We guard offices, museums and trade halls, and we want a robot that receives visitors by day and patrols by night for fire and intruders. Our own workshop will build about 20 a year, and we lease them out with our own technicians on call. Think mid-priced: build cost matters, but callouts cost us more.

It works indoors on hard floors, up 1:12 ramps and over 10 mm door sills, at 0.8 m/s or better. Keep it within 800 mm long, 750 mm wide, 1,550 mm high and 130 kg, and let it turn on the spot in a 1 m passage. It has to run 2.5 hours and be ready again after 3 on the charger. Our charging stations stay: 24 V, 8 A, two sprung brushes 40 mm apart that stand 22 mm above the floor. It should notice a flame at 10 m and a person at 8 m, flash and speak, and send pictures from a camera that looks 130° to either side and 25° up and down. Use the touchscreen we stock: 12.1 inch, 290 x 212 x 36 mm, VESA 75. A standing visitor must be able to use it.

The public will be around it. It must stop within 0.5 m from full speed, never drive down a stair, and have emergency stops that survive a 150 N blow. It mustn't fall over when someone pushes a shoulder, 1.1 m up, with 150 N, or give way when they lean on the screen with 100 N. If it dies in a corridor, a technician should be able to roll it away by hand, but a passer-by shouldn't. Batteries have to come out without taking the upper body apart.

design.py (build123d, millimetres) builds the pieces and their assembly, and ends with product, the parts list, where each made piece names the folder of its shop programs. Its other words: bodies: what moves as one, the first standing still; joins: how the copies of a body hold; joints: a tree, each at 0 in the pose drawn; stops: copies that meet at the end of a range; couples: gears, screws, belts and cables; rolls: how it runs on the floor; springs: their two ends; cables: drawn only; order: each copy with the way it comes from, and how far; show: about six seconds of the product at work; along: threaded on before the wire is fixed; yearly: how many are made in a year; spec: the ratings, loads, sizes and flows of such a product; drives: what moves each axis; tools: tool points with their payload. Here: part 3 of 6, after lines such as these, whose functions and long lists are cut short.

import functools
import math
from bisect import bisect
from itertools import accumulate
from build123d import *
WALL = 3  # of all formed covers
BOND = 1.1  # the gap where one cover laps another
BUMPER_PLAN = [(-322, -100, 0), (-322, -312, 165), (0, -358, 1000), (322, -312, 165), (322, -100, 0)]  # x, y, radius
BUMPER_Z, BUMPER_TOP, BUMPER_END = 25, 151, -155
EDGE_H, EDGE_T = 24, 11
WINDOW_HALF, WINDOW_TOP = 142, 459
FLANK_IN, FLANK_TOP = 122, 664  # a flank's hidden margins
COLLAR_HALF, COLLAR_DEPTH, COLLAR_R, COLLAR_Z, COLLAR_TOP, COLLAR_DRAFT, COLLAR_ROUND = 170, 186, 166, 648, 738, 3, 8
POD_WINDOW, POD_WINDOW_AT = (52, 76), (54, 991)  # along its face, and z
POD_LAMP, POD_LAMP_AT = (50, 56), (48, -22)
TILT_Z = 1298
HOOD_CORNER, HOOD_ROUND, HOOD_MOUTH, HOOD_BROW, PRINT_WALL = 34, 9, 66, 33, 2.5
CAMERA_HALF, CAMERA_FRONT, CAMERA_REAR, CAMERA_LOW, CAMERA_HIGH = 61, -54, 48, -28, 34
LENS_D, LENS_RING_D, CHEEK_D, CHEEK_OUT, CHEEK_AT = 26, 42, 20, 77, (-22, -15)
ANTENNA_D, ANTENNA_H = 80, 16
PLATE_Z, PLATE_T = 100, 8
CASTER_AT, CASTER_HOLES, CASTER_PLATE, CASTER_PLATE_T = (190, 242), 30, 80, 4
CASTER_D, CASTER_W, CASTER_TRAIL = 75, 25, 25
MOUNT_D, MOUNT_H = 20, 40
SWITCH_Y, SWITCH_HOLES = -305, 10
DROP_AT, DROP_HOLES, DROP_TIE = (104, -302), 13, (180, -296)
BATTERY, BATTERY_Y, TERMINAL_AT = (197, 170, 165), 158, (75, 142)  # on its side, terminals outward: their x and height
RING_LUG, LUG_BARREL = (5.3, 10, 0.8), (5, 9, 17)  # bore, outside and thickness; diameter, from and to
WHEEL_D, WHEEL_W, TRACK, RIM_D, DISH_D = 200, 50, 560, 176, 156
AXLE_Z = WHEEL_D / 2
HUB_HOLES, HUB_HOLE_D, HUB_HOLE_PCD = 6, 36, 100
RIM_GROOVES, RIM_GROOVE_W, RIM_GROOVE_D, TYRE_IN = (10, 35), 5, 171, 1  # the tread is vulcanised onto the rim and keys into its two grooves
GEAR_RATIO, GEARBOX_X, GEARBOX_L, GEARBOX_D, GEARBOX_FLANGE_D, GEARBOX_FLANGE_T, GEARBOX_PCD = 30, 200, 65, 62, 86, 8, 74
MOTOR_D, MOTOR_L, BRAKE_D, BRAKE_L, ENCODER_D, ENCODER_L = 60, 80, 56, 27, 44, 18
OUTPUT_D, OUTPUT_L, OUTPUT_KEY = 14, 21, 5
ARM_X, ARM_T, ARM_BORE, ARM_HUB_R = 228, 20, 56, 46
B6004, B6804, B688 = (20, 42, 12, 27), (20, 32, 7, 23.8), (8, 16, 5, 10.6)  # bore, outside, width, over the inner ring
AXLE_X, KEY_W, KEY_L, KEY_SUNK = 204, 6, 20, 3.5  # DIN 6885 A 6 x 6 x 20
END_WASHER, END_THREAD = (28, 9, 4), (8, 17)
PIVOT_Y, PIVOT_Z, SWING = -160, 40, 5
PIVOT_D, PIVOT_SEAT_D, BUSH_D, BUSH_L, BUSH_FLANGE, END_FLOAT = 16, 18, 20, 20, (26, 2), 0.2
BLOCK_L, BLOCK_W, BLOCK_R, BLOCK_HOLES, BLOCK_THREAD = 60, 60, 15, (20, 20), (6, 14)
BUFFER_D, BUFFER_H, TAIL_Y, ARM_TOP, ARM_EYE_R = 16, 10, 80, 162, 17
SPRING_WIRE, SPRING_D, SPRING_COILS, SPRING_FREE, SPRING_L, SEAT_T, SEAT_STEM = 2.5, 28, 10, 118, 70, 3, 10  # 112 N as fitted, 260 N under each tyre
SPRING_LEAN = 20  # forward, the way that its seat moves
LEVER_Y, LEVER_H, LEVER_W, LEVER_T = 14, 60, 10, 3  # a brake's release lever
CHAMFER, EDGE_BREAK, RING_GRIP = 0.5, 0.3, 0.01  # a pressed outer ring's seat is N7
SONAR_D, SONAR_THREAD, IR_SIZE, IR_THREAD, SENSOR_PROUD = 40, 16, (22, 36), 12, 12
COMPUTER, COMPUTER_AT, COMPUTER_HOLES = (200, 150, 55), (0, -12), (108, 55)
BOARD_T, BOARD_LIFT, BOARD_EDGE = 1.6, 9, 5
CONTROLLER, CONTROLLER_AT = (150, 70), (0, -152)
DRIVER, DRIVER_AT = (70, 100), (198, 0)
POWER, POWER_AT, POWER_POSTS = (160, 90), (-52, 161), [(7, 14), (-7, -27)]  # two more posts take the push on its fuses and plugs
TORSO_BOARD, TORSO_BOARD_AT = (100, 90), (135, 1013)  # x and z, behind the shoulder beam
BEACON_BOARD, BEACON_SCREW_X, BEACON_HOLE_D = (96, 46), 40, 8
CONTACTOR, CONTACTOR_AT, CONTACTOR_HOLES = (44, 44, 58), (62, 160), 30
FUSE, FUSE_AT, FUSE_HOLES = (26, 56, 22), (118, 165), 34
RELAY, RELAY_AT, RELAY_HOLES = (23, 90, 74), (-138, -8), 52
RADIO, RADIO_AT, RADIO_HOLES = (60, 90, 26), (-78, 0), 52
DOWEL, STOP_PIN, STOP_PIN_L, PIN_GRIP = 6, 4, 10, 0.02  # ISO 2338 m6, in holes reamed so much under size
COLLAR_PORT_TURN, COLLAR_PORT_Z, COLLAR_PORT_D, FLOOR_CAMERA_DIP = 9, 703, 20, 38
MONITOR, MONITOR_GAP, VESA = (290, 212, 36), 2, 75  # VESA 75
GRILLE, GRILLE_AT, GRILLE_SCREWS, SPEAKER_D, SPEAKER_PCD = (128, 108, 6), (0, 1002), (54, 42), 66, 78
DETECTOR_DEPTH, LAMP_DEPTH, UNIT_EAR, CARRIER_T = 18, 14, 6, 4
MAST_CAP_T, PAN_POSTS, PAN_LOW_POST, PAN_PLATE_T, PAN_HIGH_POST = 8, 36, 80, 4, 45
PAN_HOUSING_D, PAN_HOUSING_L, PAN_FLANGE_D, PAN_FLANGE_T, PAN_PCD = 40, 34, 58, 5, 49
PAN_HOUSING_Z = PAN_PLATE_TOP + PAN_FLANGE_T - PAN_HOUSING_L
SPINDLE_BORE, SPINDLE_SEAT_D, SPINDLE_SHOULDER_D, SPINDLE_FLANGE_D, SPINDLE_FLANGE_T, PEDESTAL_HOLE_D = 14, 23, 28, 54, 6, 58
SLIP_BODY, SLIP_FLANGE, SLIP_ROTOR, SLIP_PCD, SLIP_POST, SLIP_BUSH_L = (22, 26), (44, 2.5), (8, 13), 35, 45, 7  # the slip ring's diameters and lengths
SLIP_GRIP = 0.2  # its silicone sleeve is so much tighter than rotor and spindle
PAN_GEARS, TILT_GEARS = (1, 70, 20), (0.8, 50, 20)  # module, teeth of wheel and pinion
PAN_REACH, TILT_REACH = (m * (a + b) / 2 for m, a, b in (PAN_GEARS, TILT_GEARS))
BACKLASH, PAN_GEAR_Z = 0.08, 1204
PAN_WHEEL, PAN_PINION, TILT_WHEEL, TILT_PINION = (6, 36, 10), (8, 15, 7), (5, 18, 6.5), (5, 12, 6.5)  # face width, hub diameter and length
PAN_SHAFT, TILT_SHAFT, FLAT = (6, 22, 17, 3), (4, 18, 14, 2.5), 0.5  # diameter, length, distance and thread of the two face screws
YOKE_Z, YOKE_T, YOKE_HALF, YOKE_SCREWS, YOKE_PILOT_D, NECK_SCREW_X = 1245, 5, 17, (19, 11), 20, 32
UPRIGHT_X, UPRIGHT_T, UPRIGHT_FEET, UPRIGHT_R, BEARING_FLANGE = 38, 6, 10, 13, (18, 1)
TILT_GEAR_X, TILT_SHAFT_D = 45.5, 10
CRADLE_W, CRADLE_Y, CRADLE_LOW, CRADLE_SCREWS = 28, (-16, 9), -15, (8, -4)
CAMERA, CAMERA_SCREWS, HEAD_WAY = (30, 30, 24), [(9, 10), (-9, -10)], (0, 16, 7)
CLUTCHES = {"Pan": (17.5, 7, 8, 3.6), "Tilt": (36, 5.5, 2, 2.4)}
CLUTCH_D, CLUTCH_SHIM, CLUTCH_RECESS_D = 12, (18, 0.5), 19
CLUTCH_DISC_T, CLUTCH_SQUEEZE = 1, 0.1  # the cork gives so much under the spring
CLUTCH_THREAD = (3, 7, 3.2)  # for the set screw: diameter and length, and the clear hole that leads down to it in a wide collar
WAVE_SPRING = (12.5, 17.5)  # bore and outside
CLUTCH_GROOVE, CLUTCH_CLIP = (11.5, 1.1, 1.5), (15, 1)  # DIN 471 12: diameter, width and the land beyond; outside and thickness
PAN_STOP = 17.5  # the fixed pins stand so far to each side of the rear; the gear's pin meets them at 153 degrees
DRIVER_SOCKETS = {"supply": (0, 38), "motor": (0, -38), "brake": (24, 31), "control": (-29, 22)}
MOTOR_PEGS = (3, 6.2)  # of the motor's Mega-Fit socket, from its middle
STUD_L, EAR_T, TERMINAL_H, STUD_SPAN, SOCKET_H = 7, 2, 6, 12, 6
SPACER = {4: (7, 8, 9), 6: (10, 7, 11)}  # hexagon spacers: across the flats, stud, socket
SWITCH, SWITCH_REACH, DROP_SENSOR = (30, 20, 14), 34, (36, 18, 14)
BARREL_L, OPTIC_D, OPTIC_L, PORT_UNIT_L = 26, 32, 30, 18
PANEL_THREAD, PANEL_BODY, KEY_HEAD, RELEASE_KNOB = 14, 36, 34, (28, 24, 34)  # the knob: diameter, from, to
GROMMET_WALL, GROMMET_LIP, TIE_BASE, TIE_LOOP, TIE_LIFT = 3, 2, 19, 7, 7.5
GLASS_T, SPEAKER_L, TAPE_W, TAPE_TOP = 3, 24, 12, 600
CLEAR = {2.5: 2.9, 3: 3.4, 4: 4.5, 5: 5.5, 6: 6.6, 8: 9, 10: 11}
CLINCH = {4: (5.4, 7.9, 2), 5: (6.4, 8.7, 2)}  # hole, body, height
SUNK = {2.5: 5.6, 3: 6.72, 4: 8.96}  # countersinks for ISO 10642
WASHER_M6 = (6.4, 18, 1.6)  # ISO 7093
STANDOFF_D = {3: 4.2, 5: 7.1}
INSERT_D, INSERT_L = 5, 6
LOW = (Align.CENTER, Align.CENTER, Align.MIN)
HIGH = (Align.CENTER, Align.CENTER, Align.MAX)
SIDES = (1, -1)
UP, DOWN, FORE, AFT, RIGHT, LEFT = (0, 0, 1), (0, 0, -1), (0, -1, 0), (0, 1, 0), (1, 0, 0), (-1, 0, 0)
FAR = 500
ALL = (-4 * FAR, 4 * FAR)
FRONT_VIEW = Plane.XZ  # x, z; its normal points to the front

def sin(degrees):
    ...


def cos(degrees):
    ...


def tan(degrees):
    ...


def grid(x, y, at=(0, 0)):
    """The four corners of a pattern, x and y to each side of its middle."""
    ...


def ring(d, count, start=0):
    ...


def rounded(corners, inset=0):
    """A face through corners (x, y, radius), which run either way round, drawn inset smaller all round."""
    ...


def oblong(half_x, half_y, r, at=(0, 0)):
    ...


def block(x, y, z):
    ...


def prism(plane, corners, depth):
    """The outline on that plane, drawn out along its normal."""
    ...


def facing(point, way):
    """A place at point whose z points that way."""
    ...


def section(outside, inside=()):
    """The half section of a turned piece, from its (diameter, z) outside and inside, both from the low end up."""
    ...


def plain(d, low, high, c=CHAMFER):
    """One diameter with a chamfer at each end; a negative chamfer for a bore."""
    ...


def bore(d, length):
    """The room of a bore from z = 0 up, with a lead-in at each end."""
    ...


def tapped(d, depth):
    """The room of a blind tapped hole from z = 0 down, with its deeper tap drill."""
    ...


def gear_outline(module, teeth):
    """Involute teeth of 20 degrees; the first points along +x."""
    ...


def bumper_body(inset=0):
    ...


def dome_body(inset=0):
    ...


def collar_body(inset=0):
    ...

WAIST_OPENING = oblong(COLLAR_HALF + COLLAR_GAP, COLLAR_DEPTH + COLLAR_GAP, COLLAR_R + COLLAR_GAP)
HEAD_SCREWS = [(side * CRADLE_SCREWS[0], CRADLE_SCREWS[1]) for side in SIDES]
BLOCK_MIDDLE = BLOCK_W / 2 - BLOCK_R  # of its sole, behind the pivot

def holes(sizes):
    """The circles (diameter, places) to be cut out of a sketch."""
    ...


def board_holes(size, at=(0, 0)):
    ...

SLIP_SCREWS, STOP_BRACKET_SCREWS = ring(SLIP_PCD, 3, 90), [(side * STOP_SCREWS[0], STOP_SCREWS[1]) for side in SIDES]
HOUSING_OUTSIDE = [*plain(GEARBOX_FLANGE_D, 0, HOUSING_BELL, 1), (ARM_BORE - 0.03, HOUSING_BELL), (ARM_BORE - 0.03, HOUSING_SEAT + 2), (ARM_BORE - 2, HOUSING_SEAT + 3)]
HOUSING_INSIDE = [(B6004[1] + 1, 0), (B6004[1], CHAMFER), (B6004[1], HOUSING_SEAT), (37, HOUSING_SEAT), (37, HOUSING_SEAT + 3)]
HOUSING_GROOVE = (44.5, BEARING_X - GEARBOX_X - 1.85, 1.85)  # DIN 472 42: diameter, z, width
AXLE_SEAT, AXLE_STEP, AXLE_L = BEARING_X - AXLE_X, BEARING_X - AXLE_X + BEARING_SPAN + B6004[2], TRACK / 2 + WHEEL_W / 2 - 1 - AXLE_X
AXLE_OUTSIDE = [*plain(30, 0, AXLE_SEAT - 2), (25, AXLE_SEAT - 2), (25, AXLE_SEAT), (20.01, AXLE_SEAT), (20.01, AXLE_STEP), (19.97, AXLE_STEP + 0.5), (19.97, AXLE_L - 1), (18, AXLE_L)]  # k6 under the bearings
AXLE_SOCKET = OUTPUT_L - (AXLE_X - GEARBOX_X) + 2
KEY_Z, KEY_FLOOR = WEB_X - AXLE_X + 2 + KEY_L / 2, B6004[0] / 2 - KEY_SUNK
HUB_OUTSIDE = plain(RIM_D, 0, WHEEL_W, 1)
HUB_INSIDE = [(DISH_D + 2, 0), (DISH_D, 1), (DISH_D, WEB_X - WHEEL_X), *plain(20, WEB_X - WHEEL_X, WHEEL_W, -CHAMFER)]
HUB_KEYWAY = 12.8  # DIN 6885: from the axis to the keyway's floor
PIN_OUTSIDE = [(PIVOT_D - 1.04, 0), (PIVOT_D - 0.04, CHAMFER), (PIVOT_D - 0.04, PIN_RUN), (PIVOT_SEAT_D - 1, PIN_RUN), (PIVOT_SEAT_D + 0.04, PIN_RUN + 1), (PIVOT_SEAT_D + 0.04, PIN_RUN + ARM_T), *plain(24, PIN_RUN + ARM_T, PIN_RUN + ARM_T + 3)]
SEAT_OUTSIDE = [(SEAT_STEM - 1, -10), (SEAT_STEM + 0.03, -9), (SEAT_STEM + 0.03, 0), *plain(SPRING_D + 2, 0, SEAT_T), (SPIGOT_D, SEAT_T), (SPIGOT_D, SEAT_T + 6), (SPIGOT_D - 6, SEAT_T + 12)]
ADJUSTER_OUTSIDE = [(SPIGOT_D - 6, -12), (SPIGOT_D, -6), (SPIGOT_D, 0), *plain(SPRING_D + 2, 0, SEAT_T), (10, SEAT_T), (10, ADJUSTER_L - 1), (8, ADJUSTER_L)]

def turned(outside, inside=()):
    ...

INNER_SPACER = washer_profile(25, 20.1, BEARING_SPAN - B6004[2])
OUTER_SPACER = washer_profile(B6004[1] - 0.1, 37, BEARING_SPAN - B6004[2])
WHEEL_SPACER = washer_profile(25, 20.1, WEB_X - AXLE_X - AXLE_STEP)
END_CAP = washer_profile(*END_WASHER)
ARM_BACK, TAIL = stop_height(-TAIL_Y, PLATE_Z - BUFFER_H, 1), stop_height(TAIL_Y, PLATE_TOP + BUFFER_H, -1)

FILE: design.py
ARM_PIVOT, ARM_SEAT = (PIVOT_Y, PIVOT_Z - AXLE_Z), (TAIL_Y, ARM_TOP - AXLE_Z)
ARM_PLAN = [(PIVOT_Y - ARM_EYE_R, ARM_PIVOT[1] - ARM_EYE_R, ARM_EYE_R), (PIVOT_Y + 20, ARM_PIVOT[1] - ARM_EYE_R, 30), (ARM_HUB_R, 4 - ARM_HUB_R, 40), (ARM_HUB_R, TAIL, 9), (TAIL_Y + 16, TAIL, 3),
            (TAIL_Y + 16, ARM_SEAT[1] + 16 * tan(SPRING_LEAN), 3), (TAIL_Y - 32, ARM_SEAT[1] - 32 * tan(SPRING_LEAN), 20), (-ARM_HUB_R, ARM_SEAT[1] - 32 * tan(SPRING_LEAN), ARM_HUB_R), (-ARM_HUB_R, ARM_BACK, 9),
            (PIVOT_Y + 50, ARM_BACK, 20), (PIVOT_Y - ARM_EYE_R, ARM_PIVOT[1] + 12, ARM_EYE_R)]
ARM_SEAT_HOLE, ARM_SEAT_DEPTH = facing((*ARM_SEAT, ARM_T / 2), (-sin(SPRING_LEAN), cos(SPRING_LEAN), 0)), 14


@functools.cache
def make_swing_arm():
    """Lies flat, the axle at the origin, the robot's y along x."""
    with BuildPart() as arm:
        with BuildSketch():
            add(rounded(ARM_PLAN))
            add(holes([(5, ring(GEARBOX_PCD, 4, 45))]), mode=Mode.SUBTRACT)
        extrude(amount=ARM_T)
        chamfer([edge for side in arm.faces().filter_by(Plane.XY) for edge in side.outer_wire().edges()], EDGE_BREAK)
        add(bore(ARM_BORE, ARM_T), mode=Mode.SUBTRACT)
        with Locations(ARM_PIVOT):
            add(bore(PIVOT_SEAT_D, ARM_T), mode=Mode.SUBTRACT)
        with Locations(ARM_SEAT_HOLE):
            Hole(SEAT_STEM / 2, ARM_SEAT_DEPTH)
    return arm.part


BLOCK_H = PLATE_Z - PIVOT_Z
BLOCK_PLAN = [(-BLOCK_R, -BLOCK_R, BLOCK_R), (BLOCK_R - 4, -BLOCK_R, BLOCK_R), (BLOCK_W - BLOCK_R, BLOCK_H - 20, 10), (BLOCK_W - BLOCK_R, BLOCK_H, 2), (-BLOCK_R, BLOCK_H, 2)]
BLOCK_TAPS = [facing((BLOCK_MIDDLE + y, BLOCK_H, BLOCK_L / 2 + x), AFT) for x, y in grid(*BLOCK_HOLES)]


@functools.cache
def make_pivot_block():
    """Hangs under the front plate. Drawn on end, its bore along z."""
    with BuildPart() as bearer:
        with BuildSketch():
            add(rounded(BLOCK_PLAN))
        extrude(amount=BLOCK_L)
        add(bore(BUSH_D, BLOCK_L), mode=Mode.SUBTRACT)
        with Locations(*BLOCK_TAPS):
            add(tapped(*BLOCK_THREAD), mode=Mode.SUBTRACT)
    return bearer.part


@functools.cache
def make_bearing_housing():
    d, z, width = HOUSING_GROOVE
    with BuildPart() as housing:
        revolve(section(HOUSING_OUTSIDE, HOUSING_INSIDE), Axis.Z)
        with Locations((0, 0, z)):
            Cylinder(d / 2, width, align=LOW, mode=Mode.SUBTRACT)
        with PolarLocations(GEARBOX_PCD / 2, 4, 45):
            Hole(CLEAR[5] / 2)
    return housing.part


@functools.cache
def make_axle():
    with BuildPart() as axle:
        revolve(section(AXLE_OUTSIDE), Axis.Z)
        revolve(section([(OUTPUT_D + 1, 0), (OUTPUT_D, CHAMFER), (OUTPUT_D, AXLE_SOCKET)]), Axis.Z, mode=Mode.SUBTRACT)
        with Locations((0, 0, AXLE_L)):
            add(tapped(*END_THREAD), mode=Mode.SUBTRACT)
        with BuildSketch(Plane.YZ.offset(KEY_FLOOR)):
            with Locations((0, KEY_Z)):
                SlotOverall(KEY_L, KEY_W, rotation=90)
        with BuildSketch(Plane.YZ.offset(OUTPUT_D / 2 - 1)):  # takes the gearbox's key
            SlotOverall(2 * (AXLE_SOCKET - 1), OUTPUT_KEY, rotation=90)
        extrude(amount=10, mode=Mode.SUBTRACT)
    return axle.part


def rim_grooves():
    return [sleeve(RIM_GROOVE_D, (RIM_D + 2, z, z + RIM_GROOVE_W)) for z in RIM_GROOVES]


@functools.cache
def make_wheel_hub():
    with BuildPart() as hub:
        revolve(section(HUB_OUTSIDE, HUB_INSIDE), Axis.Z)
        add(rim_grooves(), mode=Mode.SUBTRACT)
        with Locations((HUB_KEYWAY / 2, 0, 0)):
            Box(HUB_KEYWAY, KEY_W, WHEEL_W, align=LOW, mode=Mode.SUBTRACT)
        with PolarLocations(HUB_HOLE_PCD / 2, HUB_HOLES):
            Hole(HUB_HOLE_D / 2)
    return hub.part


@functools.cache
def make_tyre():
    with BuildPart() as tyre:
        with BuildSketch(Plane.XZ):
            add(rounded([(RIM_D / 2, TYRE_IN), (WHEEL_D / 2, TYRE_IN, 6), (WHEEL_D / 2, WHEEL_W - TYRE_IN, 6), (RIM_D / 2, WHEEL_W - TYRE_IN)]))
        revolve(axis=Axis.Z)
        add(rim_grooves())
    return tyre.part


@functools.cache
def make_inner_spacer():
    return turned(*INNER_SPACER)


@functools.cache
def make_outer_spacer():
    return turned(*OUTER_SPACER)


@functools.cache
def make_wheel_spacer():
    return turned(*WHEEL_SPACER)


@functools.cache
def make_end_washer():
    return turned(*END_CAP)


@functools.cache
def make_pivot_pin():
    with BuildPart() as pin:
        revolve(section(PIN_OUTSIDE), Axis.Z)
        with Locations(facing((0, 0, 0), (0, 0, -1))):
            add(tapped(*END_THREAD), mode=Mode.SUBTRACT)
    return pin.part


@functools.cache
def make_spring_seat():
    return turned(SEAT_OUTSIDE)


@functools.cache
def make_spring_adjuster():
    return turned(ADJUSTER_OUTSIDE)


@functools.cache
def make_spring():
    with BuildPart() as spring:
        Cylinder(SPRING_D / 2, SPRING_L, align=LOW)
        Hole(SPRING_D / 2 - SPRING_WIRE)
    return spring.part


# ---------------------------------------------------------------- pan and tilt head
PAN_OUTSIDE = [(PAN_HOUSING_D - 1.1, 0), (PAN_HOUSING_D - 0.1, CHAMFER), (PAN_HOUSING_D - 0.1, PAN_HOUSING_L - PAN_FLANGE_T), *plain(PAN_FLANGE_D, PAN_HOUSING_L - PAN_FLANGE_T, PAN_HOUSING_L)]
PAN_SEAT_D, TILT_SEAT_D = B6804[1] - RING_GRIP, B688[1] - RING_GRIP
# The lower bearing is pressed into the housing; the upper one comes on the spindle and slides into its seat, 32 H7
PAN_INSIDE = [*plain(PAN_SEAT_D, 0, PAN_HOUSING_L, -CHAMFER)[:2], (PAN_SEAT_D, B6804[2]), (29, B6804[2]), (29, PAN_HOUSING_L - B6804[2]), (B6804[1], PAN_HOUSING_L - B6804[2]), *plain(B6804[1], 0, PAN_HOUSING_L, -CHAMFER)[2:]]
GEAR_PIN, HOUSING_PINS = (0, -PAN_PCD / 2), [(side * PAN_PCD / 2 * sin(PAN_STOP), PAN_PCD / 2 * cos(PAN_STOP)) for side in SIDES]
SPINDLE_TOP = YOKE_Z - PAN_HOUSING_Z  # its z = 0 lies under the lower bearing
SPINDLE_SHOULDER = PAN_GEAR_Z + PAN_WHEEL[0] + PAN_WHEEL[2] - PAN_HOUSING_Z  # the gear's hub lies against it
SPINDLE_OUTSIDE = [(19, -4), (20.01, -3.5), (20.01, PAN_HOUSING_L), (SPINDLE_SEAT_D - 0.63, PAN_HOUSING_L), (SPINDLE_SEAT_D - 0.03, PAN_HOUSING_L + 0.3), (SPINDLE_SEAT_D - 0.03, SPINDLE_SHOULDER),
                   (SPINDLE_SHOULDER_D, SPINDLE_SHOULDER), (SPINDLE_SHOULDER_D, SPINDLE_TOP - SPINDLE_FLANGE_T),
                   *plain(SPINDLE_FLANGE_D, SPINDLE_TOP - SPINDLE_FLANGE_T, SPINDLE_TOP), (YOKE_PILOT_D - 0.1, SPINDLE_TOP), (YOKE_PILOT_D - 0.1, SPINDLE_TOP + 2.5), (YOKE_PILOT_D - 1.1, SPINDLE_TOP + 3)]
SPINDLE_INSIDE = plain(SPINDLE_BORE, -4, SPINDLE_TOP + 3, -1)
SPINDLE_GROOVE = (19, -1.3, 1.3)  # DIN 471 20
SPINDLE_FLAT = (SPINDLE_SHOULDER - PAN_WHEEL[2] / 2, 6)  # z and length
TILT_END = TILT_GEAR_X + TILT_WHEEL[0] + TILT_WHEEL[2]
TILT_SHOULDER = UPRIGHT_X - BEARING_FLANGE[1]
TILT_HALF = [(TILT_SHAFT_D - 0.63, TILT_SHOULDER), (B688[0] - 0.025, TILT_SHOULDER), (B688[0] - 0.025, TILT_END - CHAMFER), (B688[0] - 1, TILT_END)]
TILT_OUTSIDE = [*((d, -z) for d, z in TILT_HALF[::-1]), (TILT_SHAFT_D - 0.03, 0.3 - TILT_SHOULDER), (TILT_SHAFT_D - 0.03, TILT_SHOULDER - 0.3), *TILT_HALF]
TILT_FLATS = [(-TILT_END + TILT_WHEEL[2] / 2, 6), (0, 6), (TILT_END - TILT_WHEEL[2] / 2, 6)]
UPRIGHT_LOW = YOKE_Z + YOKE_T - TILT_Z
UPRIGHT_PLAN = [(-YOKE_HALF, UPRIGHT_LOW, 0.5), (YOKE_HALF, UPRIGHT_LOW, 0.5), (YOKE_HALF, -20, 6), (TILT_REACH + 11, -9, 8), (TILT_REACH + 11, 11, 10), (-UPRIGHT_R, UPRIGHT_R + 1, 12), (-YOKE_HALF, -24, 20)]
CRADLE_PLAN = [(CRADLE_Y[0], CRADLE_LOW, 1), (CRADLE_Y[1], CRADLE_LOW, 6), (CRADLE_Y[1], 14, 6), (CRADLE_SCREWS[1] + 7, CAMERA_HIGH - PRINT_WALL, 1), (CRADLE_SCREWS[1] - 7, CAMERA_HIGH - PRINT_WALL, 1), (CRADLE_Y[0], 17, 2)]


def gear_profile(gears, k, sizes, d):
    """The blank of the wheel (k = 1) or pinion (2): teeth from z = 0, then the hub."""
    width, hub, length = sizes
    tip = gears[0] * (gears[k] + 2)
    return [(tip, 0), (tip, width), (hub, width), (hub, width + length - 0.3), (hub - 0.6, width + length)], plain(d, 0, width + length, -0.3)


GEARS = {"pan gear": (PAN_GEARS, 1, PAN_WHEEL, SPINDLE_SEAT_D, 4), "pan pinion": (PAN_GEARS, 2, PAN_PINION, PAN_SHAFT[0], 3),
         "tilt gear": (TILT_GEARS, 1, TILT_WHEEL, B688[0], 3), "tilt pinion": (TILT_GEARS, 2, TILT_PINION, TILT_SHAFT[0], 3)}  # the last two: bore and set screw


def spur_gear(gears, k, sizes, d, screw):
    width, hub, length = sizes
    with BuildPart() as gear:
        revolve(section(*gear_profile(gears, k, sizes, d)), Axis.Z)
        with BuildSketch():
            Circle(gears[0] * gears[k])
            add(gear_outline(gears[0], gears[k]), mode=Mode.SUBTRACT)
        extrude(amount=width, mode=Mode.SUBTRACT)
        with Locations(facing((0, 0, width + length / 2), (1, 0, 0))):
            Cylinder(screw / 2, hub, align=LOW, mode=Mode.SUBTRACT)
    return gear.part


@functools.cache
def make_pan_gear():
    with BuildPart() as gear:
        add(spur_gear(*GEARS["pan gear"]))
        with Locations(GEAR_PIN):
            Hole((STOP_PIN - PIN_GRIP) / 2)
    return gear.part


@functools.cache
def make_pan_pinion():
    return spur_gear(*GEARS["pan pinion"])


@functools.cache
def make_tilt_gear():
    return spur_gear(*GEARS["tilt gear"])


@functools.cache
def make_tilt_pinion():
    return spur_gear(*GEARS["tilt pinion"])


CLUTCH_SHAFTS = {"Pan": PAN_SHAFT[0], "Tilt": B688[0]}
CLUTCH_GEARS = {"Pan": (PAN_GEARS[0], PAN_GEARS[2], PAN_PINION[0]), "Tilt": (*TILT_GEARS[:2], TILT_WHEEL[0])}  # module, teeth, face width


def clutch_stack(axis):
    """Where disc, gear, spring, shim and circlip begin, and where the circlip ends, from the back of the hub's collar."""
    collar, length, web, spring = CLUTCHES[axis]
    return list(accumulate((length, CLUTCH_DISC_T - CLUTCH_SQUEEZE, web, spring, CLUTCH_SHIM[1], CLUTCH_CLIP[1])))


def clutch_hub_profile(axis):
    (collar, length), end = CLUTCHES[axis][:2], clutch_stack(axis)[-1] + CLUTCH_GROOVE[2]
    return [*plain(collar, 0, length, 0.3), (CLUTCH_D - 0.04, length), *plain(CLUTCH_D - 0.04, length, end, 0.3)[2:]], plain(CLUTCH_SHAFTS[axis], 0, end, -0.3)


def clutch_gear_profile(axis):
    """The spring of a gear that is thinner than its teeth lies in a recess."""
    (module, teeth, width), web = CLUTCH_GEARS[axis], CLUTCHES[axis][2]
    return [(module * (teeth + 2), z) for z in (0, width)], plain(CLUTCH_D, 0, web, -0.3) + [(CLUTCH_RECESS_D, z) for z in (web, width) if web < width]

def clutch_hub(axis):
    (collar, length), (d, width, land), top = CLUTCHES[axis][:2], CLUTCH_GROOVE, clutch_stack(axis)[-1]
    with BuildPart() as hub:
        revolve(section(*clutch_hub_profile(axis)), Axis.Z)
        add(sleeve(d, (CLUTCH_D + 1, top - width, top)), mode=Mode.SUBTRACT)
        with Locations(facing((0, 0, length / 2), RIGHT)):
            Cylinder(CLUTCH_THREAD[0] / 2, collar, align=LOW, mode=Mode.SUBTRACT)
        with Locations(facing((CLUTCH_SHAFTS[axis] / 2 + CLUTCH_THREAD[1], 0, length / 2), RIGHT)):
            Cylinder(CLUTCH_THREAD[2] / 2, collar, align=LOW, mode=Mode.SUBTRACT)
    return hub.part


def clutch_gear(axis):
    module, teeth, width = CLUTCH_GEARS[axis]
    with BuildPart() as gear:
        revolve(section(*clutch_gear_profile(axis)), Axis.Z)
        with BuildSketch():
            Circle(module * teeth)
            add(gear_outline(module, teeth), mode=Mode.SUBTRACT)
        extrude(amount=width, mode=Mode.SUBTRACT)
    return gear.part


def clutch_disc(axis):
    return sleeve(CLUTCH_D + 0.2, (CLUTCHES[axis][0], 0, CLUTCH_DISC_T))


@functools.cache
def make_pan_clutch_hub():
    return clutch_hub("Pan")


@functools.cache
def make_tilt_clutch_hub():
    return clutch_hub("Tilt")


@functools.cache
def make_pan_clutch_gear():
    return clutch_gear("Pan")


@functools.cache
def make_tilt_clutch_gear():
    return clutch_gear("Tilt")


@functools.cache
def make_pan_clutch_disc():
    return clutch_disc("Pan")


@functools.cache
def make_tilt_clutch_disc():
    return clutch_disc("Tilt")


PAN_UNIT_SCREWS = [(side * PAN_REACH, end * PAN_SHAFT[2] / 2) for side in SIDES for end in SIDES]
TILT_UNIT_SCREWS = [(TILT_REACH, end * TILT_SHAFT[2] / 2) for end in SIDES]


@functools.cache
def make_pan_plate():
    with BuildPart() as plate:
        with BuildSketch():
            RectangleRounded(2 * PAN_REACH + 32, 2 * PAN_POSTS + 18, 12)
            add(holes([(PAN_HOUSING_D, [(0, 0)]), (3, ring(PAN_PCD, 3, 90)), (CLEAR[4], grid(PAN_POSTS, PAN_POSTS)), (8.1, ring(2 * PAN_REACH, 2))]), mode=Mode.SUBTRACT)
        extrude(amount=PAN_PLATE_T)
        with Locations(*[(x, y, PAN_PLATE_T) for x, y in PAN_UNIT_SCREWS]):
            CounterSinkHole(CLEAR[3] / 2, SUNK[3] / 2, counter_sink_angle=90)
    return plate.part


@functools.cache
def make_pan_housing():
    with BuildPart() as housing:
        revolve(section(PAN_OUTSIDE, PAN_INSIDE), Axis.Z)
        with Locations(*[(x, y, PAN_HOUSING_L) for x, y in ring(PAN_PCD, 3, 90)]):  # the gear's stop pin passes over these screws
            CounterSinkHole(CLEAR[3] / 2, SUNK[3] / 2, counter_sink_angle=90)
        with Locations(*HOUSING_PINS):
            Hole((STOP_PIN - PIN_GRIP) / 2)
    return housing.part


@functools.cache
def make_pan_spindle():
    d, z, width = SPINDLE_GROOVE
    with BuildPart() as spindle:
        revolve(section(SPINDLE_OUTSIDE, SPINDLE_INSIDE), Axis.Z)
        revolve(section([(d + 4, z), (d + 4, z + width)], [(d, z), (d, z + width)]), Axis.Z, mode=Mode.SUBTRACT)
        with Locations((SPINDLE_SEAT_D / 2 - FLAT + 5, 0, SPINDLE_FLAT[0])):
            Box(10, SPINDLE_SEAT_D, SPINDLE_FLAT[1], mode=Mode.SUBTRACT)
        with Locations(*[(x, y, SPINDLE_TOP) for x, y in grid(*YOKE_SCREWS)]):
            Hole(3 / 2, SPINDLE_FLANGE_T + 1)
    return spindle.part


UPRIGHT_SCREWS = grid(UPRIGHT_X + UPRIGHT_T / 2, UPRIGHT_FEET)


@functools.cache
def make_yoke_base():
    with BuildPart() as base:
        with BuildSketch():
            RectangleRounded(2 * (UPRIGHT_X + UPRIGHT_T + 3), 2 * YOKE_HALF, 6)
            add(holes([(YOKE_PILOT_D, [(0, 0)]), (CLEAR[3], grid(*YOKE_SCREWS)), (3, ring(2 * NECK_SCREW_X, 2))]), mode=Mode.SUBTRACT)
        extrude(amount=YOKE_T)
        with Locations(*[facing((x, y, 0), (0, 0, -1)) for x, y in UPRIGHT_SCREWS]):
            CounterSinkHole(CLEAR[3] / 2, SUNK[3] / 2, counter_sink_angle=90)
    return base.part


@functools.cache
def make_yoke_upright():
    """Lies flat, the tilt axis at the origin, the robot's y along x."""
    with BuildPart() as upright:
        with BuildSketch():
            add(rounded(UPRIGHT_PLAN))
            add(holes([(6, [(TILT_REACH, 0)])]), mode=Mode.SUBTRACT)
        extrude(amount=UPRIGHT_T)
        add(bore(TILT_SEAT_D, UPRIGHT_T), mode=Mode.SUBTRACT)
        with Locations(*[facing((x, y, UPRIGHT_T * (way > 0)), (0, 0, way)) for x, y in TILT_UNIT_SCREWS for way in SIDES]):
            CounterSinkHole(CLEAR[2.5] / 2, SUNK[2.5] / 2, counter_sink_angle=90)
        with Locations(*[facing((way * UPRIGHT_FEET, UPRIGHT_LOW, UPRIGHT_T / 2), (0, -1, 0)) for way in SIDES]):
            add(tapped(3, 9), mode=Mode.SUBTRACT)
    return upright.part


@functools.cache
def make_tilt_shaft():
    with BuildPart() as shaft:
        revolve(section(TILT_OUTSIDE), Axis.Z)
        for z, length in TILT_FLATS:
            with Locations(((B688[0] if z else TILT_SHAFT_D) / 2 - FLAT + 5, 0, z)):
                Box(10, TILT_SHAFT_D, length, mode=Mode.SUBTRACT)
    return shaft.part


@functools.cache
def make_cradle():
    """Stands on end, its bore along z, the robot's y along x."""
    with BuildPart() as cradle:
        with BuildSketch():
            add(rounded(CRADLE_PLAN))
        extrude(amount=CRADLE_W)
        add(bore(TILT_SHAFT_D, CRADLE_W), mode=Mode.SUBTRACT)
        with Locations(facing((0, 0, CRADLE_W / 2), (0, -1, 0))):
            Cylinder(4 / 2, -CRADLE_LOW, align=LOW, mode=Mode.SUBTRACT)
        with Locations(*[facing((CRADLE_Y[1], z, CRADLE_W / 2 + x), (1, 0, 0)) for x, z in CAMERA_SCREWS]):
            Hole(CLEAR[3] / 2)
        with Locations(*[facing((y, CAMERA_HIGH - PRINT_WALL, CRADLE_W / 2 + x), (0, 1, 0)) for x, y in HEAD_SCREWS]):
            add(tapped(3, 9), mode=Mode.SUBTRACT)
    return cradle.part


# ---------------------------------------------------------------- boards, bare
def bare_board(size, *more):
    with BuildPart() as board:
        with BuildSketch():
            RectangleRounded(*size, 3)
            add(holes([(3.2, board_holes(size)), *more]), mode=Mode.SUBTRACT)
        extrude(amount=BOARD_T)
    return board.part


@functools.cache
def make_controller_board():
    return bare_board(CONTROLLER)


@functools.cache
def make_driver_board():
    return bare_board(DRIVER, (3, [(DRIVER_SOCKETS["motor"][0] + MOTOR_PEGS[0], DRIVER_SOCKETS["motor"][1] + side * MOTOR_PEGS[1]) for side in SIDES]))


@functools.cache
def make_power_board():
    return bare_board(POWER, (3.2, POWER_POSTS))


@functools.cache
def make_torso_board():
    return bare_board(TORSO_BOARD)


@functools.cache
def make_beacon_board():
    with BuildPart() as board:
        with BuildSketch():
            RectangleRounded(*BEACON_BOARD, 3)
            add(holes([(3.2, ring(2 * BEACON_SCREW_X, 2)), (BEACON_HOLE_D, [(0, 0)])]), mode=Mode.SUBTRACT)
        extrude(amount=BOARD_T)
    return board.part


# ---------------------------------------------------------------- standard parts
HEADS = {"ISO4762": {3: (5.5, 3), 4: (7, 4), 5: (8.5, 5), 6: (10, 6), 8: (13, 8)}, "ISO7380": {3: (5.7, 1.65), 4: (7.6, 2.2), 5: (9.5, 2.75), 6: (10.5, 3.3)}, "TAPPING": {2.9: (5.5, 2.4)}}
NUTS = {"ISO4032 M10": (10, 16, 8.4), "ISO10511 M5": (5, 8, 4.7), "ISO10511 M8": (8, 13, 6.8), "ISO4035 M12x1": (12, 18, 6), "ISO4035 M16x1": (16, 24, 8), "panel nut": (22, 27, 5)}


@functools.cache
def make_screw(standard):
    norm, size = standard.split()
    d, length = map(float, size.lstrip("M").split("x"))
    head, high = HEADS.get(norm, {}).get(d, (d, 0))
    with BuildPart() as screw:
        Cylinder(d / 2, length, align=HIGH)
        if norm == "ISO10642":
            Cone(d / 2, SUNK[d] / 2, (SUNK[d] - d) / 2, align=HIGH)
        elif high:
            Cylinder(head / 2, high, align=LOW)
            fillet(screw.edges().sort_by(Axis.Z)[-1], 0.1 * d if norm == "ISO4762" else 0.8 * high)
        if norm not in ("ROD", "TAPPING"):
            with BuildSketch(Plane.XY.offset(high)):
                RegularPolygon(0.4 * d if norm == "ISO4762" else 0.27 * d, 6, major_radius=False)
            extrude(amount=-0.45 * d, mode=Mode.SUBTRACT)
    return screw.part


@functools.cache
def make_nut(standard):
    d, across, high = NUTS[standard]
    with BuildPart() as nut:
        with BuildSketch():
            RegularPolygon(across / 2, 6, major_radius=False)
        extrude(amount=high)
        if "10511" in standard:
            Cylinder(0.47 * across, 1.35 * high, align=LOW)
        Hole(d / 2)
    return nut.part


def sleeve(inner, *steps):
    """A round part from its bore and its steps (diameter, from, to)."""
    return turned([(d, z) for d, *ends in steps for z in ends], [(inner, steps[0][1]), (inner, steps[-1][2])])


@functools.cache
def make_clinch_nut(d):
    shank, body, high = CLINCH[d]
    return sleeve(d, (shank, -0.9, 0), (body, 0, high))


@functools.cache
def make_standoff(d, length):
    return sleeve(d, (STANDOFF_D[d], 0, length))


@functools.cache
def make_dock_washer():
    return sleeve(WASHER_M6[0], (WASHER_M6[1], 0, WASHER_M6[2]))


@functools.cache
def make_ring_lug():
    """Its ring lies on z = 0; the lead leaves along y."""
    (inner, outer, t), (d, low, high) = RING_LUG, LUG_BARREL
    with BuildPart() as lug:
        with BuildSketch():
            Circle(outer / 2)
            with Locations((0, high / 2)):
                Rectangle(d - 1, high)
            Circle(inner / 2, mode=Mode.SUBTRACT)
        extrude(amount=t)
        with Locations(facing((0, low, d / 2), AFT)):
            Cylinder(d / 2 - 0.1, high - low, align=LOW)
    return lug.part


@functools.cache
def make_insert():
    return sleeve(4, (INSERT_D, -INSERT_L, 0))


@functools.cache
def make_window_insert():
    """Its flange lies behind the flank; its nose carries the window."""
    return sleeve(3, (INSERT_D + 3, -WALL - BOND - 1, -WALL - BOND), (INSERT_D, -WALL - BOND, 0))


@functools.cache
def make_dowel(d, length):
    return turned(plain(d, 0, length, d / 10))


@functools.cache
def make_grommet(hole, t):
    """For a sheet from z = 0 to t; its smaller lip is pushed through."""
    return sleeve(hole - 2 * GROMMET_WALL, (hole + GROMMET_WALL, -GROMMET_LIP, 0), (hole, 0, t), (hole + 2 * GROMMET_WALL, t, t + GROMMET_LIP))


@functools.cache
def make_cable_tie():
    """With its mount; the cables run along y."""
    with BuildPart() as tie:
        with BuildSketch():
            RectangleRounded(TIE_BASE, TIE_BASE, 2)
        extrude(amount=3.5)
        with BuildSketch(FRONT_VIEW):
            with Locations((0, TIE_LIFT)):
                Circle(TIE_LOOP / 2 + 1.2)
                Circle(TIE_LOOP / 2, mode=Mode.SUBTRACT)
        extrude(amount=1.8, both=True)
    return tie.part


@functools.cache
def make_inner_ring(bearing):
    return sleeve(bearing[0], (bearing[3], 0, bearing[2]))


@functools.cache
def make_outer_ring(bearing, flange=None):
    d, outer, width, over = bearing
    outside = [(flange[0], 0), (flange[0], flange[1]), (outer, flange[1])] if flange else [(outer, 0)]
    return turned([*outside, (outer, width)], [(outer - over + d, 0), (outer - over + d, 0.3), (over + 0.1, 0.3), (over + 0.1, width - 0.3), (outer - over + d, width - 0.3), (outer - over + d, width)])


@functools.cache
def make_circlip(outer, inner, t):
    with BuildPart() as clip:
        add(sleeve(inner, (outer, -t, 0)))
        with Locations((outer / 2, 0, 0)):
            Box(outer / 2, outer / 8, 3 * t, mode=Mode.SUBTRACT)
    return clip.part


@functools.cache
def make_wave_spring(height):
    return sleeve(WAVE_SPRING[0], (WAVE_SPRING[1], 0, height))


@functools.cache
def make_clutch_shim():
    return sleeve(CLUTCH_D + 0.05, (CLUTCH_SHIM[0], 0, CLUTCH_SHIM[1]))


@functools.cache
def make_key():
    with BuildPart() as key:
        with BuildSketch(Plane.YZ.offset(KEY_FLOOR)):
            SlotOverall(KEY_L, KEY_W, rotation=90)
        extrude(amount=KEY_W)
    return key.part


@functools.cache
def make_bush():
    return sleeve(PIVOT_D + 0.02, (BUSH_FLANGE[0], -BUSH_FLANGE[1], 0), (BUSH_D, 0, BUSH_L))


@functools.cache
def make_spacer_post(length, d=4):
    across, stud, socket = SPACER[d]
    with BuildPart() as post:
        with BuildSketch():
            RegularPolygon(across / 2, 6, major_radius=False)
        extrude(amount=length)
        Cylinder(d / 2, stud, align=HIGH)
        with Locations((0, 0, length)):
            Hole(d / 2, socket)
    return post.part


# ---------------------------------------------------------------- bought units of the base
CASTER_RACE, CASTER_CROWN, CASTER_PIN = (50, 90), (54, 83), 8  # diameter and z


@functools.cache
def make_caster_top():
    with BuildPart() as top:
        with BuildSketch(Plane.XY.offset(PLATE_Z)):
            RectangleRounded(CASTER_PLATE, CASTER_PLATE, 8)
            add(holes([(8.5, grid(CASTER_HOLES, CASTER_HOLES))]), mode=Mode.SUBTRACT)
        extrude(amount=-CASTER_PLATE_T)
        add(sleeve(0, (24, CASTER_CROWN[1] - 3, CASTER_CROWN[1] - 0.05), (14, CASTER_CROWN[1] - 0.05, CASTER_RACE[1]), (CASTER_RACE[0], CASTER_RACE[1], PLATE_Z - 1)))
    return top.part


@functools.cache
def make_caster_fork():
    (d, z), hub = CASTER_CROWN, CASTER_D / 2
    with BuildPart() as fork:
        add(sleeve(14.1, (d, z, CASTER_RACE[1] - 0.02)))
        for x in (CASTER_W / 2 + 0.1, -CASTER_W / 2 - 3.1):
            with BuildSketch(Plane.YZ.offset(x)):
                add(rounded([(-21, z + 1), (CASTER_TRAIL - 6, hub - 10, 9), (CASTER_TRAIL + 12, hub - 10, 9), (21, z + 1)]))
            extrude(amount=3)
        with Locations((0, CASTER_TRAIL, hub)):
            Cylinder(CASTER_PIN / 2, CASTER_W + 12, rotation=(0, 90, 0))
    return fork.part


@functools.cache
def make_caster_wheel():
    with BuildPart() as wheel:
        Cylinder(CASTER_D / 2, CASTER_W)
        fillet(wheel.edges().filter_by(GeomType.CIRCLE), 5)
        Hole(CASTER_PIN / 2 + 0.03)
    return wheel.part


@functools.cache
def make_rubber_mount():
    with BuildPart() as mount:
        add(sleeve(0, (6, -STUD_L, 0), (MOUNT_D, 0, MOUNT_H)))
        with Locations((0, 0, MOUNT_H)):
            Hole(6 / 2, STUD_L + 1)
    return mount.part


@functools.cache
def make_buffer():
    return sleeve(0, (6, -STUD_L, 0), (BUFFER_D, 0, BUFFER_H))


@functools.cache
def make_safety_edge():
    with BuildPart() as edge:
        with BuildSketch(Plane.XY.offset(BUMPER_Z)):
            add(rounded(BUMPER_PLAN, -EDGE_T))
        extrude(amount=EDGE_H)
        fillet(edge.edges().filter_by(Axis.Z, reverse=True), EDGE_T - 2)
        add(bumper_body(), mode=Mode.SUBTRACT)
        add(block(ALL, (-FAR, BUMPER_END), ALL), mode=Mode.INTERSECT)
    return edge.part


@functools.cache
def make_tape(side):
    """Lies on a flank's margin; the dome's front is drawn down on it."""
    middle = side * (FLANK_IN + WINDOW_HALF) / 2
    with BuildPart() as tape:
        add(dome_body(WALL))
        add(block((middle - TAPE_W / 2, middle + TAPE_W / 2), (-FAR, 0), (WINDOW_TOP + 4, TAPE_TOP)), mode=Mode.INTERSECT)
        add(dome_body(WALL + BOND), mode=Mode.SUBTRACT)
    return tape.part


@functools.cache
def make_collar_seal():
    """Is stuck round the collar, and drawn as the rims of dome and door squeeze it."""
    with BuildPart() as seal:
        add(prism(Plane.XY.offset(COLLAR_Z), WAIST_OPENING, COLLAR_TOP - COLLAR_Z))
        add(collar_body(), mode=Mode.SUBTRACT)
        add(dome_body(), mode=Mode.INTERSECT)
        add(dome_body(2 * WALL + BOND), mode=Mode.SUBTRACT)
    return seal.part


@functools.cache
def make_bumper_switch():
    with BuildPart() as switch:
        Box(*SWITCH, align=LOW)
        with Locations(facing((0, 0, SWITCH[2] / 2), FORE)):
            Cylinder(4, SWITCH_REACH, align=LOW)
        with Locations(*ring(2 * SWITCH_HOLES, 2)):
            Hole(4.2 / 2)
    return switch.part


@functools.cache
def make_drop_sensor():
    """Looks down from z = 0."""
    with BuildPart() as sensor:
        with BuildSketch():
            RectangleRounded(*DROP_SENSOR[:2], 3)
            add(holes([(4.2, ring(2 * DROP_HOLES, 2))]), mode=Mode.SUBTRACT)
        extrude(amount=DROP_SENSOR[2])
        with Locations(*ring(8, 2)):
            Cylinder(3, 2, align=LOW, mode=Mode.SUBTRACT)
    return sensor.part


@functools.cache
def make_battery():
    """Lies on its side, with its lid and terminals to the front."""
    length, depth, height = BATTERY
    with BuildPart() as battery:
        with BuildSketch(FRONT_VIEW.offset(depth / 2)):
            add(rounded(oblong(length / 2, height / 2, 5, (0, height / 2))))
        extrude(amount=-depth)
        fillet(battery.faces().sort_by(Axis.Y)[-1].edges(), 3)
        with Locations(*[facing((side * TERMINAL_AT[0], -depth / 2, TERMINAL_AT[1]), FORE) for side in SIDES]):
            Cylinder(8, TERMINAL_H, align=LOW)
    return battery.part


# The gearmotor's parts stand along z; z = 0 is the gearbox's face.
MOTOR_END = -GEARBOX_L - MOTOR_L
BRAKE_END = MOTOR_END - BRAKE_L


def with_socket(body, d, z):
    """A unit with a lead's socket on top."""
    with BuildPart() as unit:
        add(body)
        with Locations((-d / 2, 0, z)):
            Box(2 * SOCKET_H, 14, 12)
    return unit.part


@functools.cache
def make_gearbox():
    with BuildPart() as case:
        revolve(section([(GEARBOX_D, -GEARBOX_L), (GEARBOX_D, -GEARBOX_FLANGE_T), *plain(GEARBOX_FLANGE_D, -GEARBOX_FLANGE_T, 0), (B6004[1] - 0.03, 0), (B6004[1] - 0.03, 2)],
                        [(8.1, -GEARBOX_L), (8.1, 4 - GEARBOX_L), (50, 4 - GEARBOX_L), (50, -12), (20.05, -12), (20.05, 2)]), Axis.Z)
        with PolarLocations(GEARBOX_PCD / 2, 4, 45):
            Hole(CLEAR[5] / 2)
    return case.part


@functools.cache
def make_gearbox_output():
    with BuildPart() as output:
        add(sleeve(0, (49, 4.05 - GEARBOX_L, -12.05), (20, -12.05, 2), (OUTPUT_D - 0.02, 2, OUTPUT_L)))
        with Locations((0, 0, -GEARBOX_L)):
            Cylinder(8.2 / 2, 21, align=LOW, mode=Mode.SUBTRACT)
        with BuildSketch(Plane.YZ):
            with Locations((0, OUTPUT_L - 8)):
                SlotOverall(14, OUTPUT_KEY - 0.02, rotation=90)
        extrude(amount=OUTPUT_D / 2 + 2)
    return output.part


@functools.cache
def make_motor_stator():
    inside = [(8.05, MOTOR_END), (8.05, MOTOR_END + 6), (41, MOTOR_END + 6), (41, -GEARBOX_L - 6), (8.05, -GEARBOX_L - 6), (8.05, -GEARBOX_L)]
    return with_socket(turned(plain(MOTOR_D, MOTOR_END, -GEARBOX_L, 1), inside), MOTOR_D, MOTOR_END + 14)


@functools.cache
def make_motor_rotor():
    return sleeve(0, (8, BRAKE_END - 12, MOTOR_END + 6.05), (40, MOTOR_END + 6.05, -GEARBOX_L - 6.05), (8, -GEARBOX_L - 6.05, 20 - GEARBOX_L))


@functools.cache
def make_brake():
    """A Bowden cable's sheath bears on the arm beside the motor, and its wire pulls the release lever."""
    with BuildPart() as brake:
        add(with_socket(sleeve(8.2, (BRAKE_D, BRAKE_END, MOTOR_END)), BRAKE_D, MOTOR_END - BRAKE_L / 2))
        for z in (BRAKE_END + 1, MOTOR_END - 1 - LEVER_T):
            with BuildSketch(Plane.XY.offset(z)):
                with Locations((-LEVER_H / 2 - LEVER_W / 2, LEVER_Y)):
                    SlotCenterToCenter(LEVER_H - LEVER_W, LEVER_W)
            extrude(amount=LEVER_T)
        with Locations((-LEVER_H, LEVER_Y, MOTOR_END - BRAKE_L / 2)):
            Cylinder(1, BRAKE_L - 4)
    return brake.part


@functools.cache
def make_encoder():
    low = BRAKE_END - ENCODER_L
    return with_socket(turned([(ENCODER_D, low), (ENCODER_D, BRAKE_END)], [(0, low), (0, low + 4), (8.2, low + 4), (8.2, BRAKE_END)]), ENCODER_D, BRAKE_END - ENCODER_L / 2)


@functools.cache
def make_sonar():
    """Like every sensor, it looks along z and its barrel passes through the sheet at z = 0."""
    with BuildPart() as sonar:
        add(sleeve(0, (SONAR_THREAD, -BARREL_L, 0), (SONAR_D, 0, SENSOR_PROUD)))
        with Locations((0, 0, SENSOR_PROUD)):
            Hole(SONAR_D / 2 - 3, 4)
            Cylinder(SONAR_D / 4, 4, align=HIGH)
    return sonar.part


@functools.cache
def make_infrared_sensor():
    with BuildPart() as sensor:
        with BuildSketch():
            RectangleRounded(*IR_SIZE, 3)
        extrude(amount=SENSOR_PROUD)
        Cylinder(IR_THREAD / 2, BARREL_L, align=HIGH)
        with Locations(*[(0, y, SENSOR_PROUD) for y in (-9, 9)]):
            Hole(6, 2)
    return sensor.part


@functools.cache
def make_optical_sensor():
    with BuildPart() as sensor:
        add(sleeve(0, (IR_THREAD, -BARREL_L, 0), (OPTIC_D, 0, OPTIC_L)))
        with Locations((0, 0, OPTIC_L)):
            Hole(OPTIC_D / 2 - 4, 5)
    return sensor.part


def eared(size, screws, ear, t, d=4):
    """A box on z = 0 whose sole goes on past its screws."""
    with BuildPart() as unit:
        with BuildSketch():
            RectangleRounded(*size[:2], 3)
        extrude(amount=size[2])
        with BuildSketch():
            RectangleRounded(*(2 * max(abs(at[k]) for at in screws) + (2 * ear if screws[0][k] else 20) for k in (0, 1)), 3)
            add(holes([(CLEAR[d], screws)]), mode=Mode.SUBTRACT)
        extrude(amount=t)
    return unit.part


@functools.cache
def make_computer():
    with BuildPart() as computer:
        add(eared(COMPUTER, grid(*COMPUTER_HOLES), 6, EAR_T))
        with Locations((0, 0, COMPUTER[2])):
            with GridLocations(12, 0, 15, 1):
                Box(7, COMPUTER[1], 10, align=HIGH, mode=Mode.SUBTRACT)
    return computer.part


@functools.cache
def make_contactor():
    with BuildPart() as contactor:
        add(eared(CONTACTOR, ring(2 * CONTACTOR_HOLES, 2, 90), 5, EAR_T))
        with Locations(*[(0, y, CONTACTOR[2]) for y in (-STUD_SPAN, STUD_SPAN)]):
            Cylinder(4, TERMINAL_H, align=LOW)
    return contactor.part


@functools.cache
def make_main_fuse():
    with BuildPart() as fuse:
        add(eared(FUSE, ring(2 * FUSE_HOLES, 2, 90), 5, EAR_T))
        with Locations(*[(0, y, FUSE[2]) for y in (-STUD_SPAN - 6, STUD_SPAN + 6)]):
            Cylinder(4, TERMINAL_H, align=LOW)
    return fuse.part


@functools.cache
def make_safety_relay():
    return eared(RELAY, ring(2 * RELAY_HOLES, 2, 90), 5, EAR_T)


@functools.cache
def make_release_knob():
    d, low, high = RELEASE_KNOB
    with BuildPart() as knob:
        add(sleeve(0, (20, -PANEL_BODY, -PANEL_THREAD), (22, -PANEL_THREAD, 0), (d, 0, 6), (10, 6, low), (d, low, high)))
        fillet(knob.edges().sort_by(Axis.Z)[-1], 4)
    return knob.part


@functools.cache
def make_radio():
    return eared(RADIO, ring(2 * RADIO_HOLES, 2, 90), 5, EAR_T)


@functools.cache
def make_key_switch():
    with BuildPart() as switch:
        add(sleeve(0, (20, -PANEL_BODY, -PANEL_THREAD), (22, -PANEL_THREAD, 0), (28, 0, KEY_HEAD)))
        with Locations((0, 0, KEY_HEAD)):
            Box(2, 10, 12, align=HIGH, mode=Mode.SUBTRACT)
    return switch.part


# ---------------------------------------------------------------- bought units of the torso and the head
@functools.cache
def make_stop_button():
    with BuildPart() as button:
        add(sleeve(0, (20, -PANEL_BODY, -PANEL_THREAD), (22, -PANEL_THREAD, 0), (29, 0, 5), (18, 5, 11), (30, 11, 20)))
        fillet(button.edges().sort_by(Axis.Z)[-1], 6)
    return button.part


@functools.cache
def make_port_unit(dip=0):
    """With a dip, it has a ball whose lens is turned down so far."""
    with BuildPart() as unit:
        lip = -WALL - 0.5
        add(sleeve(0, (COLLAR_PORT_D, -PORT_UNIT_L, lip - 2), (COLLAR_PORT_D + 2, lip - 2, lip), (COLLAR_PORT_D, lip, 0), (COLLAR_PORT_D + 5, 0, 2)))
        with Locations((0, 0, 2)):
            Hole(7, 1.5)
        if dip:
            with Locations(Pos(0, 0, 1) * Rot(dip, 0, 0)):
                Sphere(8)
                with Locations((0, 0, 6.5)):
                    Cylinder(3, 2, align=LOW, mode=Mode.SUBTRACT)
    return unit.part


@functools.cache
def make_slip_ring():
    """The underside of its flange is z = 0."""
    (d, length), (flange, t) = SLIP_BODY, SLIP_FLANGE
    with BuildPart() as stator:
        add(sleeve(0, (d, -length, 0), (flange, 0, t)))
        add(sleeve(0, (SLIP_ROTOR[0] + 4.1, 2 - length, 0.05), (SLIP_ROTOR[0] + 0.05, 0.05, t)), mode=Mode.SUBTRACT)
        with Locations(*SLIP_SCREWS):
            Hole(CLEAR[4] / 2)
    return stator.part


@functools.cache
def make_slip_ring_rotor():
    return sleeve(0, (SLIP_ROTOR[0] + 4, 2.05 - SLIP_BODY[1], 0), (SLIP_ROTOR[0], 0, SLIP_ROTOR[1]))


@functools.cache
def make_slip_ring_sleeve():
    """The spindle turns the slip ring through it, without loading its bearings."""
    d, top = SLIP_ROTOR
    return turned(plain(SPINDLE_BORE + SLIP_GRIP, top - SLIP_BUSH_L, top), [(d - SLIP_GRIP, top - SLIP_BUSH_L), (d - SLIP_GRIP, top)])


@functools.cache
def make_monitor():
    with BuildPart() as monitor:
        with BuildSketch():
            RectangleRounded(*MONITOR[:2], 8)
        extrude(amount=MONITOR[2] - GLASS_T)
        with GridLocations(VESA, VESA, 2, 2):  # VESA 75
            Cylinder(4 / 2, 9, align=LOW, mode=Mode.SUBTRACT)
    return monitor.part


@functools.cache
def make_touch_glass():
    with BuildPart() as glass:
        with BuildSketch(Plane.XY.offset(MONITOR[2])):
            RectangleRounded(*MONITOR[:2], 8)
        extrude(amount=-GLASS_T)
    return glass.part


def pod_unit(window, depth):
    width, height = window[0] + 4, window[1] + 4
    return eared((width, height, depth), ring(height + 2 * UNIT_EAR, 2, 90), 4, EAR_T, 3)


@functools.cache
def make_detector():
    return pod_unit(POD_WINDOW, DETECTOR_DEPTH)


@functools.cache
def make_lamp():
    return pod_unit(POD_LAMP, LAMP_DEPTH)


@functools.cache
def make_speaker():
    """It sounds along z; the face of its flange is z = 0."""
    with BuildPart() as speaker:
        revolve(section([(30, -SPEAKER_L), (30, -15), (SPEAKER_D - 4, -EAR_T), (SPEAKER_D, -EAR_T), (SPEAKER_D, 0)], [(0, -SPEAKER_L), (0, -8), (16, -10), (SPEAKER_D - 8, 0)]), Axis.Z)
        with BuildSketch():
            SlotOverall(SPEAKER_PCD + 8, 12)
            add(holes([(CLEAR[3], ring(SPEAKER_PCD, 2)), (SPEAKER_D - 2, [(0, 0)])]), mode=Mode.SUBTRACT)
        extrude(amount=-EAR_T)
    return speaker.part


@functools.cache
def make_small_case(size, shaft):
    """Of a gearmotor or a potentiometer; its face is z = 0."""
    (d, length), (shaft_d, _, span, screw) = size, shaft
    with BuildPart() as case:
        add(sleeve(0, (d, -length, 0), (shaft_d + 1.95, 0, 2)))
        with Locations((0, 0, 2)):
            Hole(shaft_d / 2 + 0.02, 6)
        with Locations((0, 0, -8)):
            Cylinder(shaft_d / 2 + 1, 4.05, align=LOW, mode=Mode.SUBTRACT)
        with Locations(*ring(span, 2, 90)):
            Hole(screw / 2, 5)
    return case.part


@functools.cache
def make_small_shaft(shaft):
    d, length = shaft[:2]
    with BuildPart() as output:
        add(sleeve(0, (d + 1.9, -7.95, -4), (d - 0.02, -4, length)))
        with Locations((d - FLAT, 0, length)):
            Box(d, d, length - 7, align=HIGH, mode=Mode.SUBTRACT)
    return output.part


@functools.cache
def make_camera():
    """Its back is z = 0."""
    with BuildPart() as camera:
        with BuildSketch():
            RectangleRounded(*CAMERA[:2], 2)
        extrude(amount=CAMERA[2])
        Cylinder(9, CAMERA[2] + 9, align=LOW)
        with Locations(*CAMERA_SCREWS):
            Cylinder(3 / 2, 7, align=LOW, mode=Mode.SUBTRACT)
    return camera.part


@functools.cache
def make_lens_glass():
    return sleeve(0, (LENS_RING_D - 8.2, 0, 2))


@functools.cache
def make_antenna():
    with BuildPart() as antenna:
        Cone(ANTENNA_D / 2, ANTENNA_D / 2 - 4, ANTENNA_H, align=LOW)
        fillet(antenna.edges().sort_by(Axis.Z)[-1], 5)
    return antenna.part


# ---------------------------------------------------------------- where the copies stand
HERE = [Location()]
ENDS = [Rot(0, 0, 0), Rot(0, 0, 180)]  # front and rear, or right and left
FLIP = Rot(180, 0, 0)


def level(z, spots, turn=Location()):
    return [Pos(x, y, z) * turn for x, y in spots]


def at_ends(places):
    return [turn * at for turn in ENDS for at in places]


def shifted(places, z, turn=Location()):
    """The same places, moved along their own z."""
    return [at * Pos(0, 0, z) * turn for at in places]


def around(places, spots, z, turn=Location()):
    return [at * spot for at in places for spot in level(z, spots, turn)]


def outward(x, y=0, z=AXLE_Z):
    """A right and a left place whose z points outward and whose x points down."""
    return [Pos(side * x, y, z) * turn * Rot(0, 90, 0) for side, turn in zip(SIDES, ENDS)]
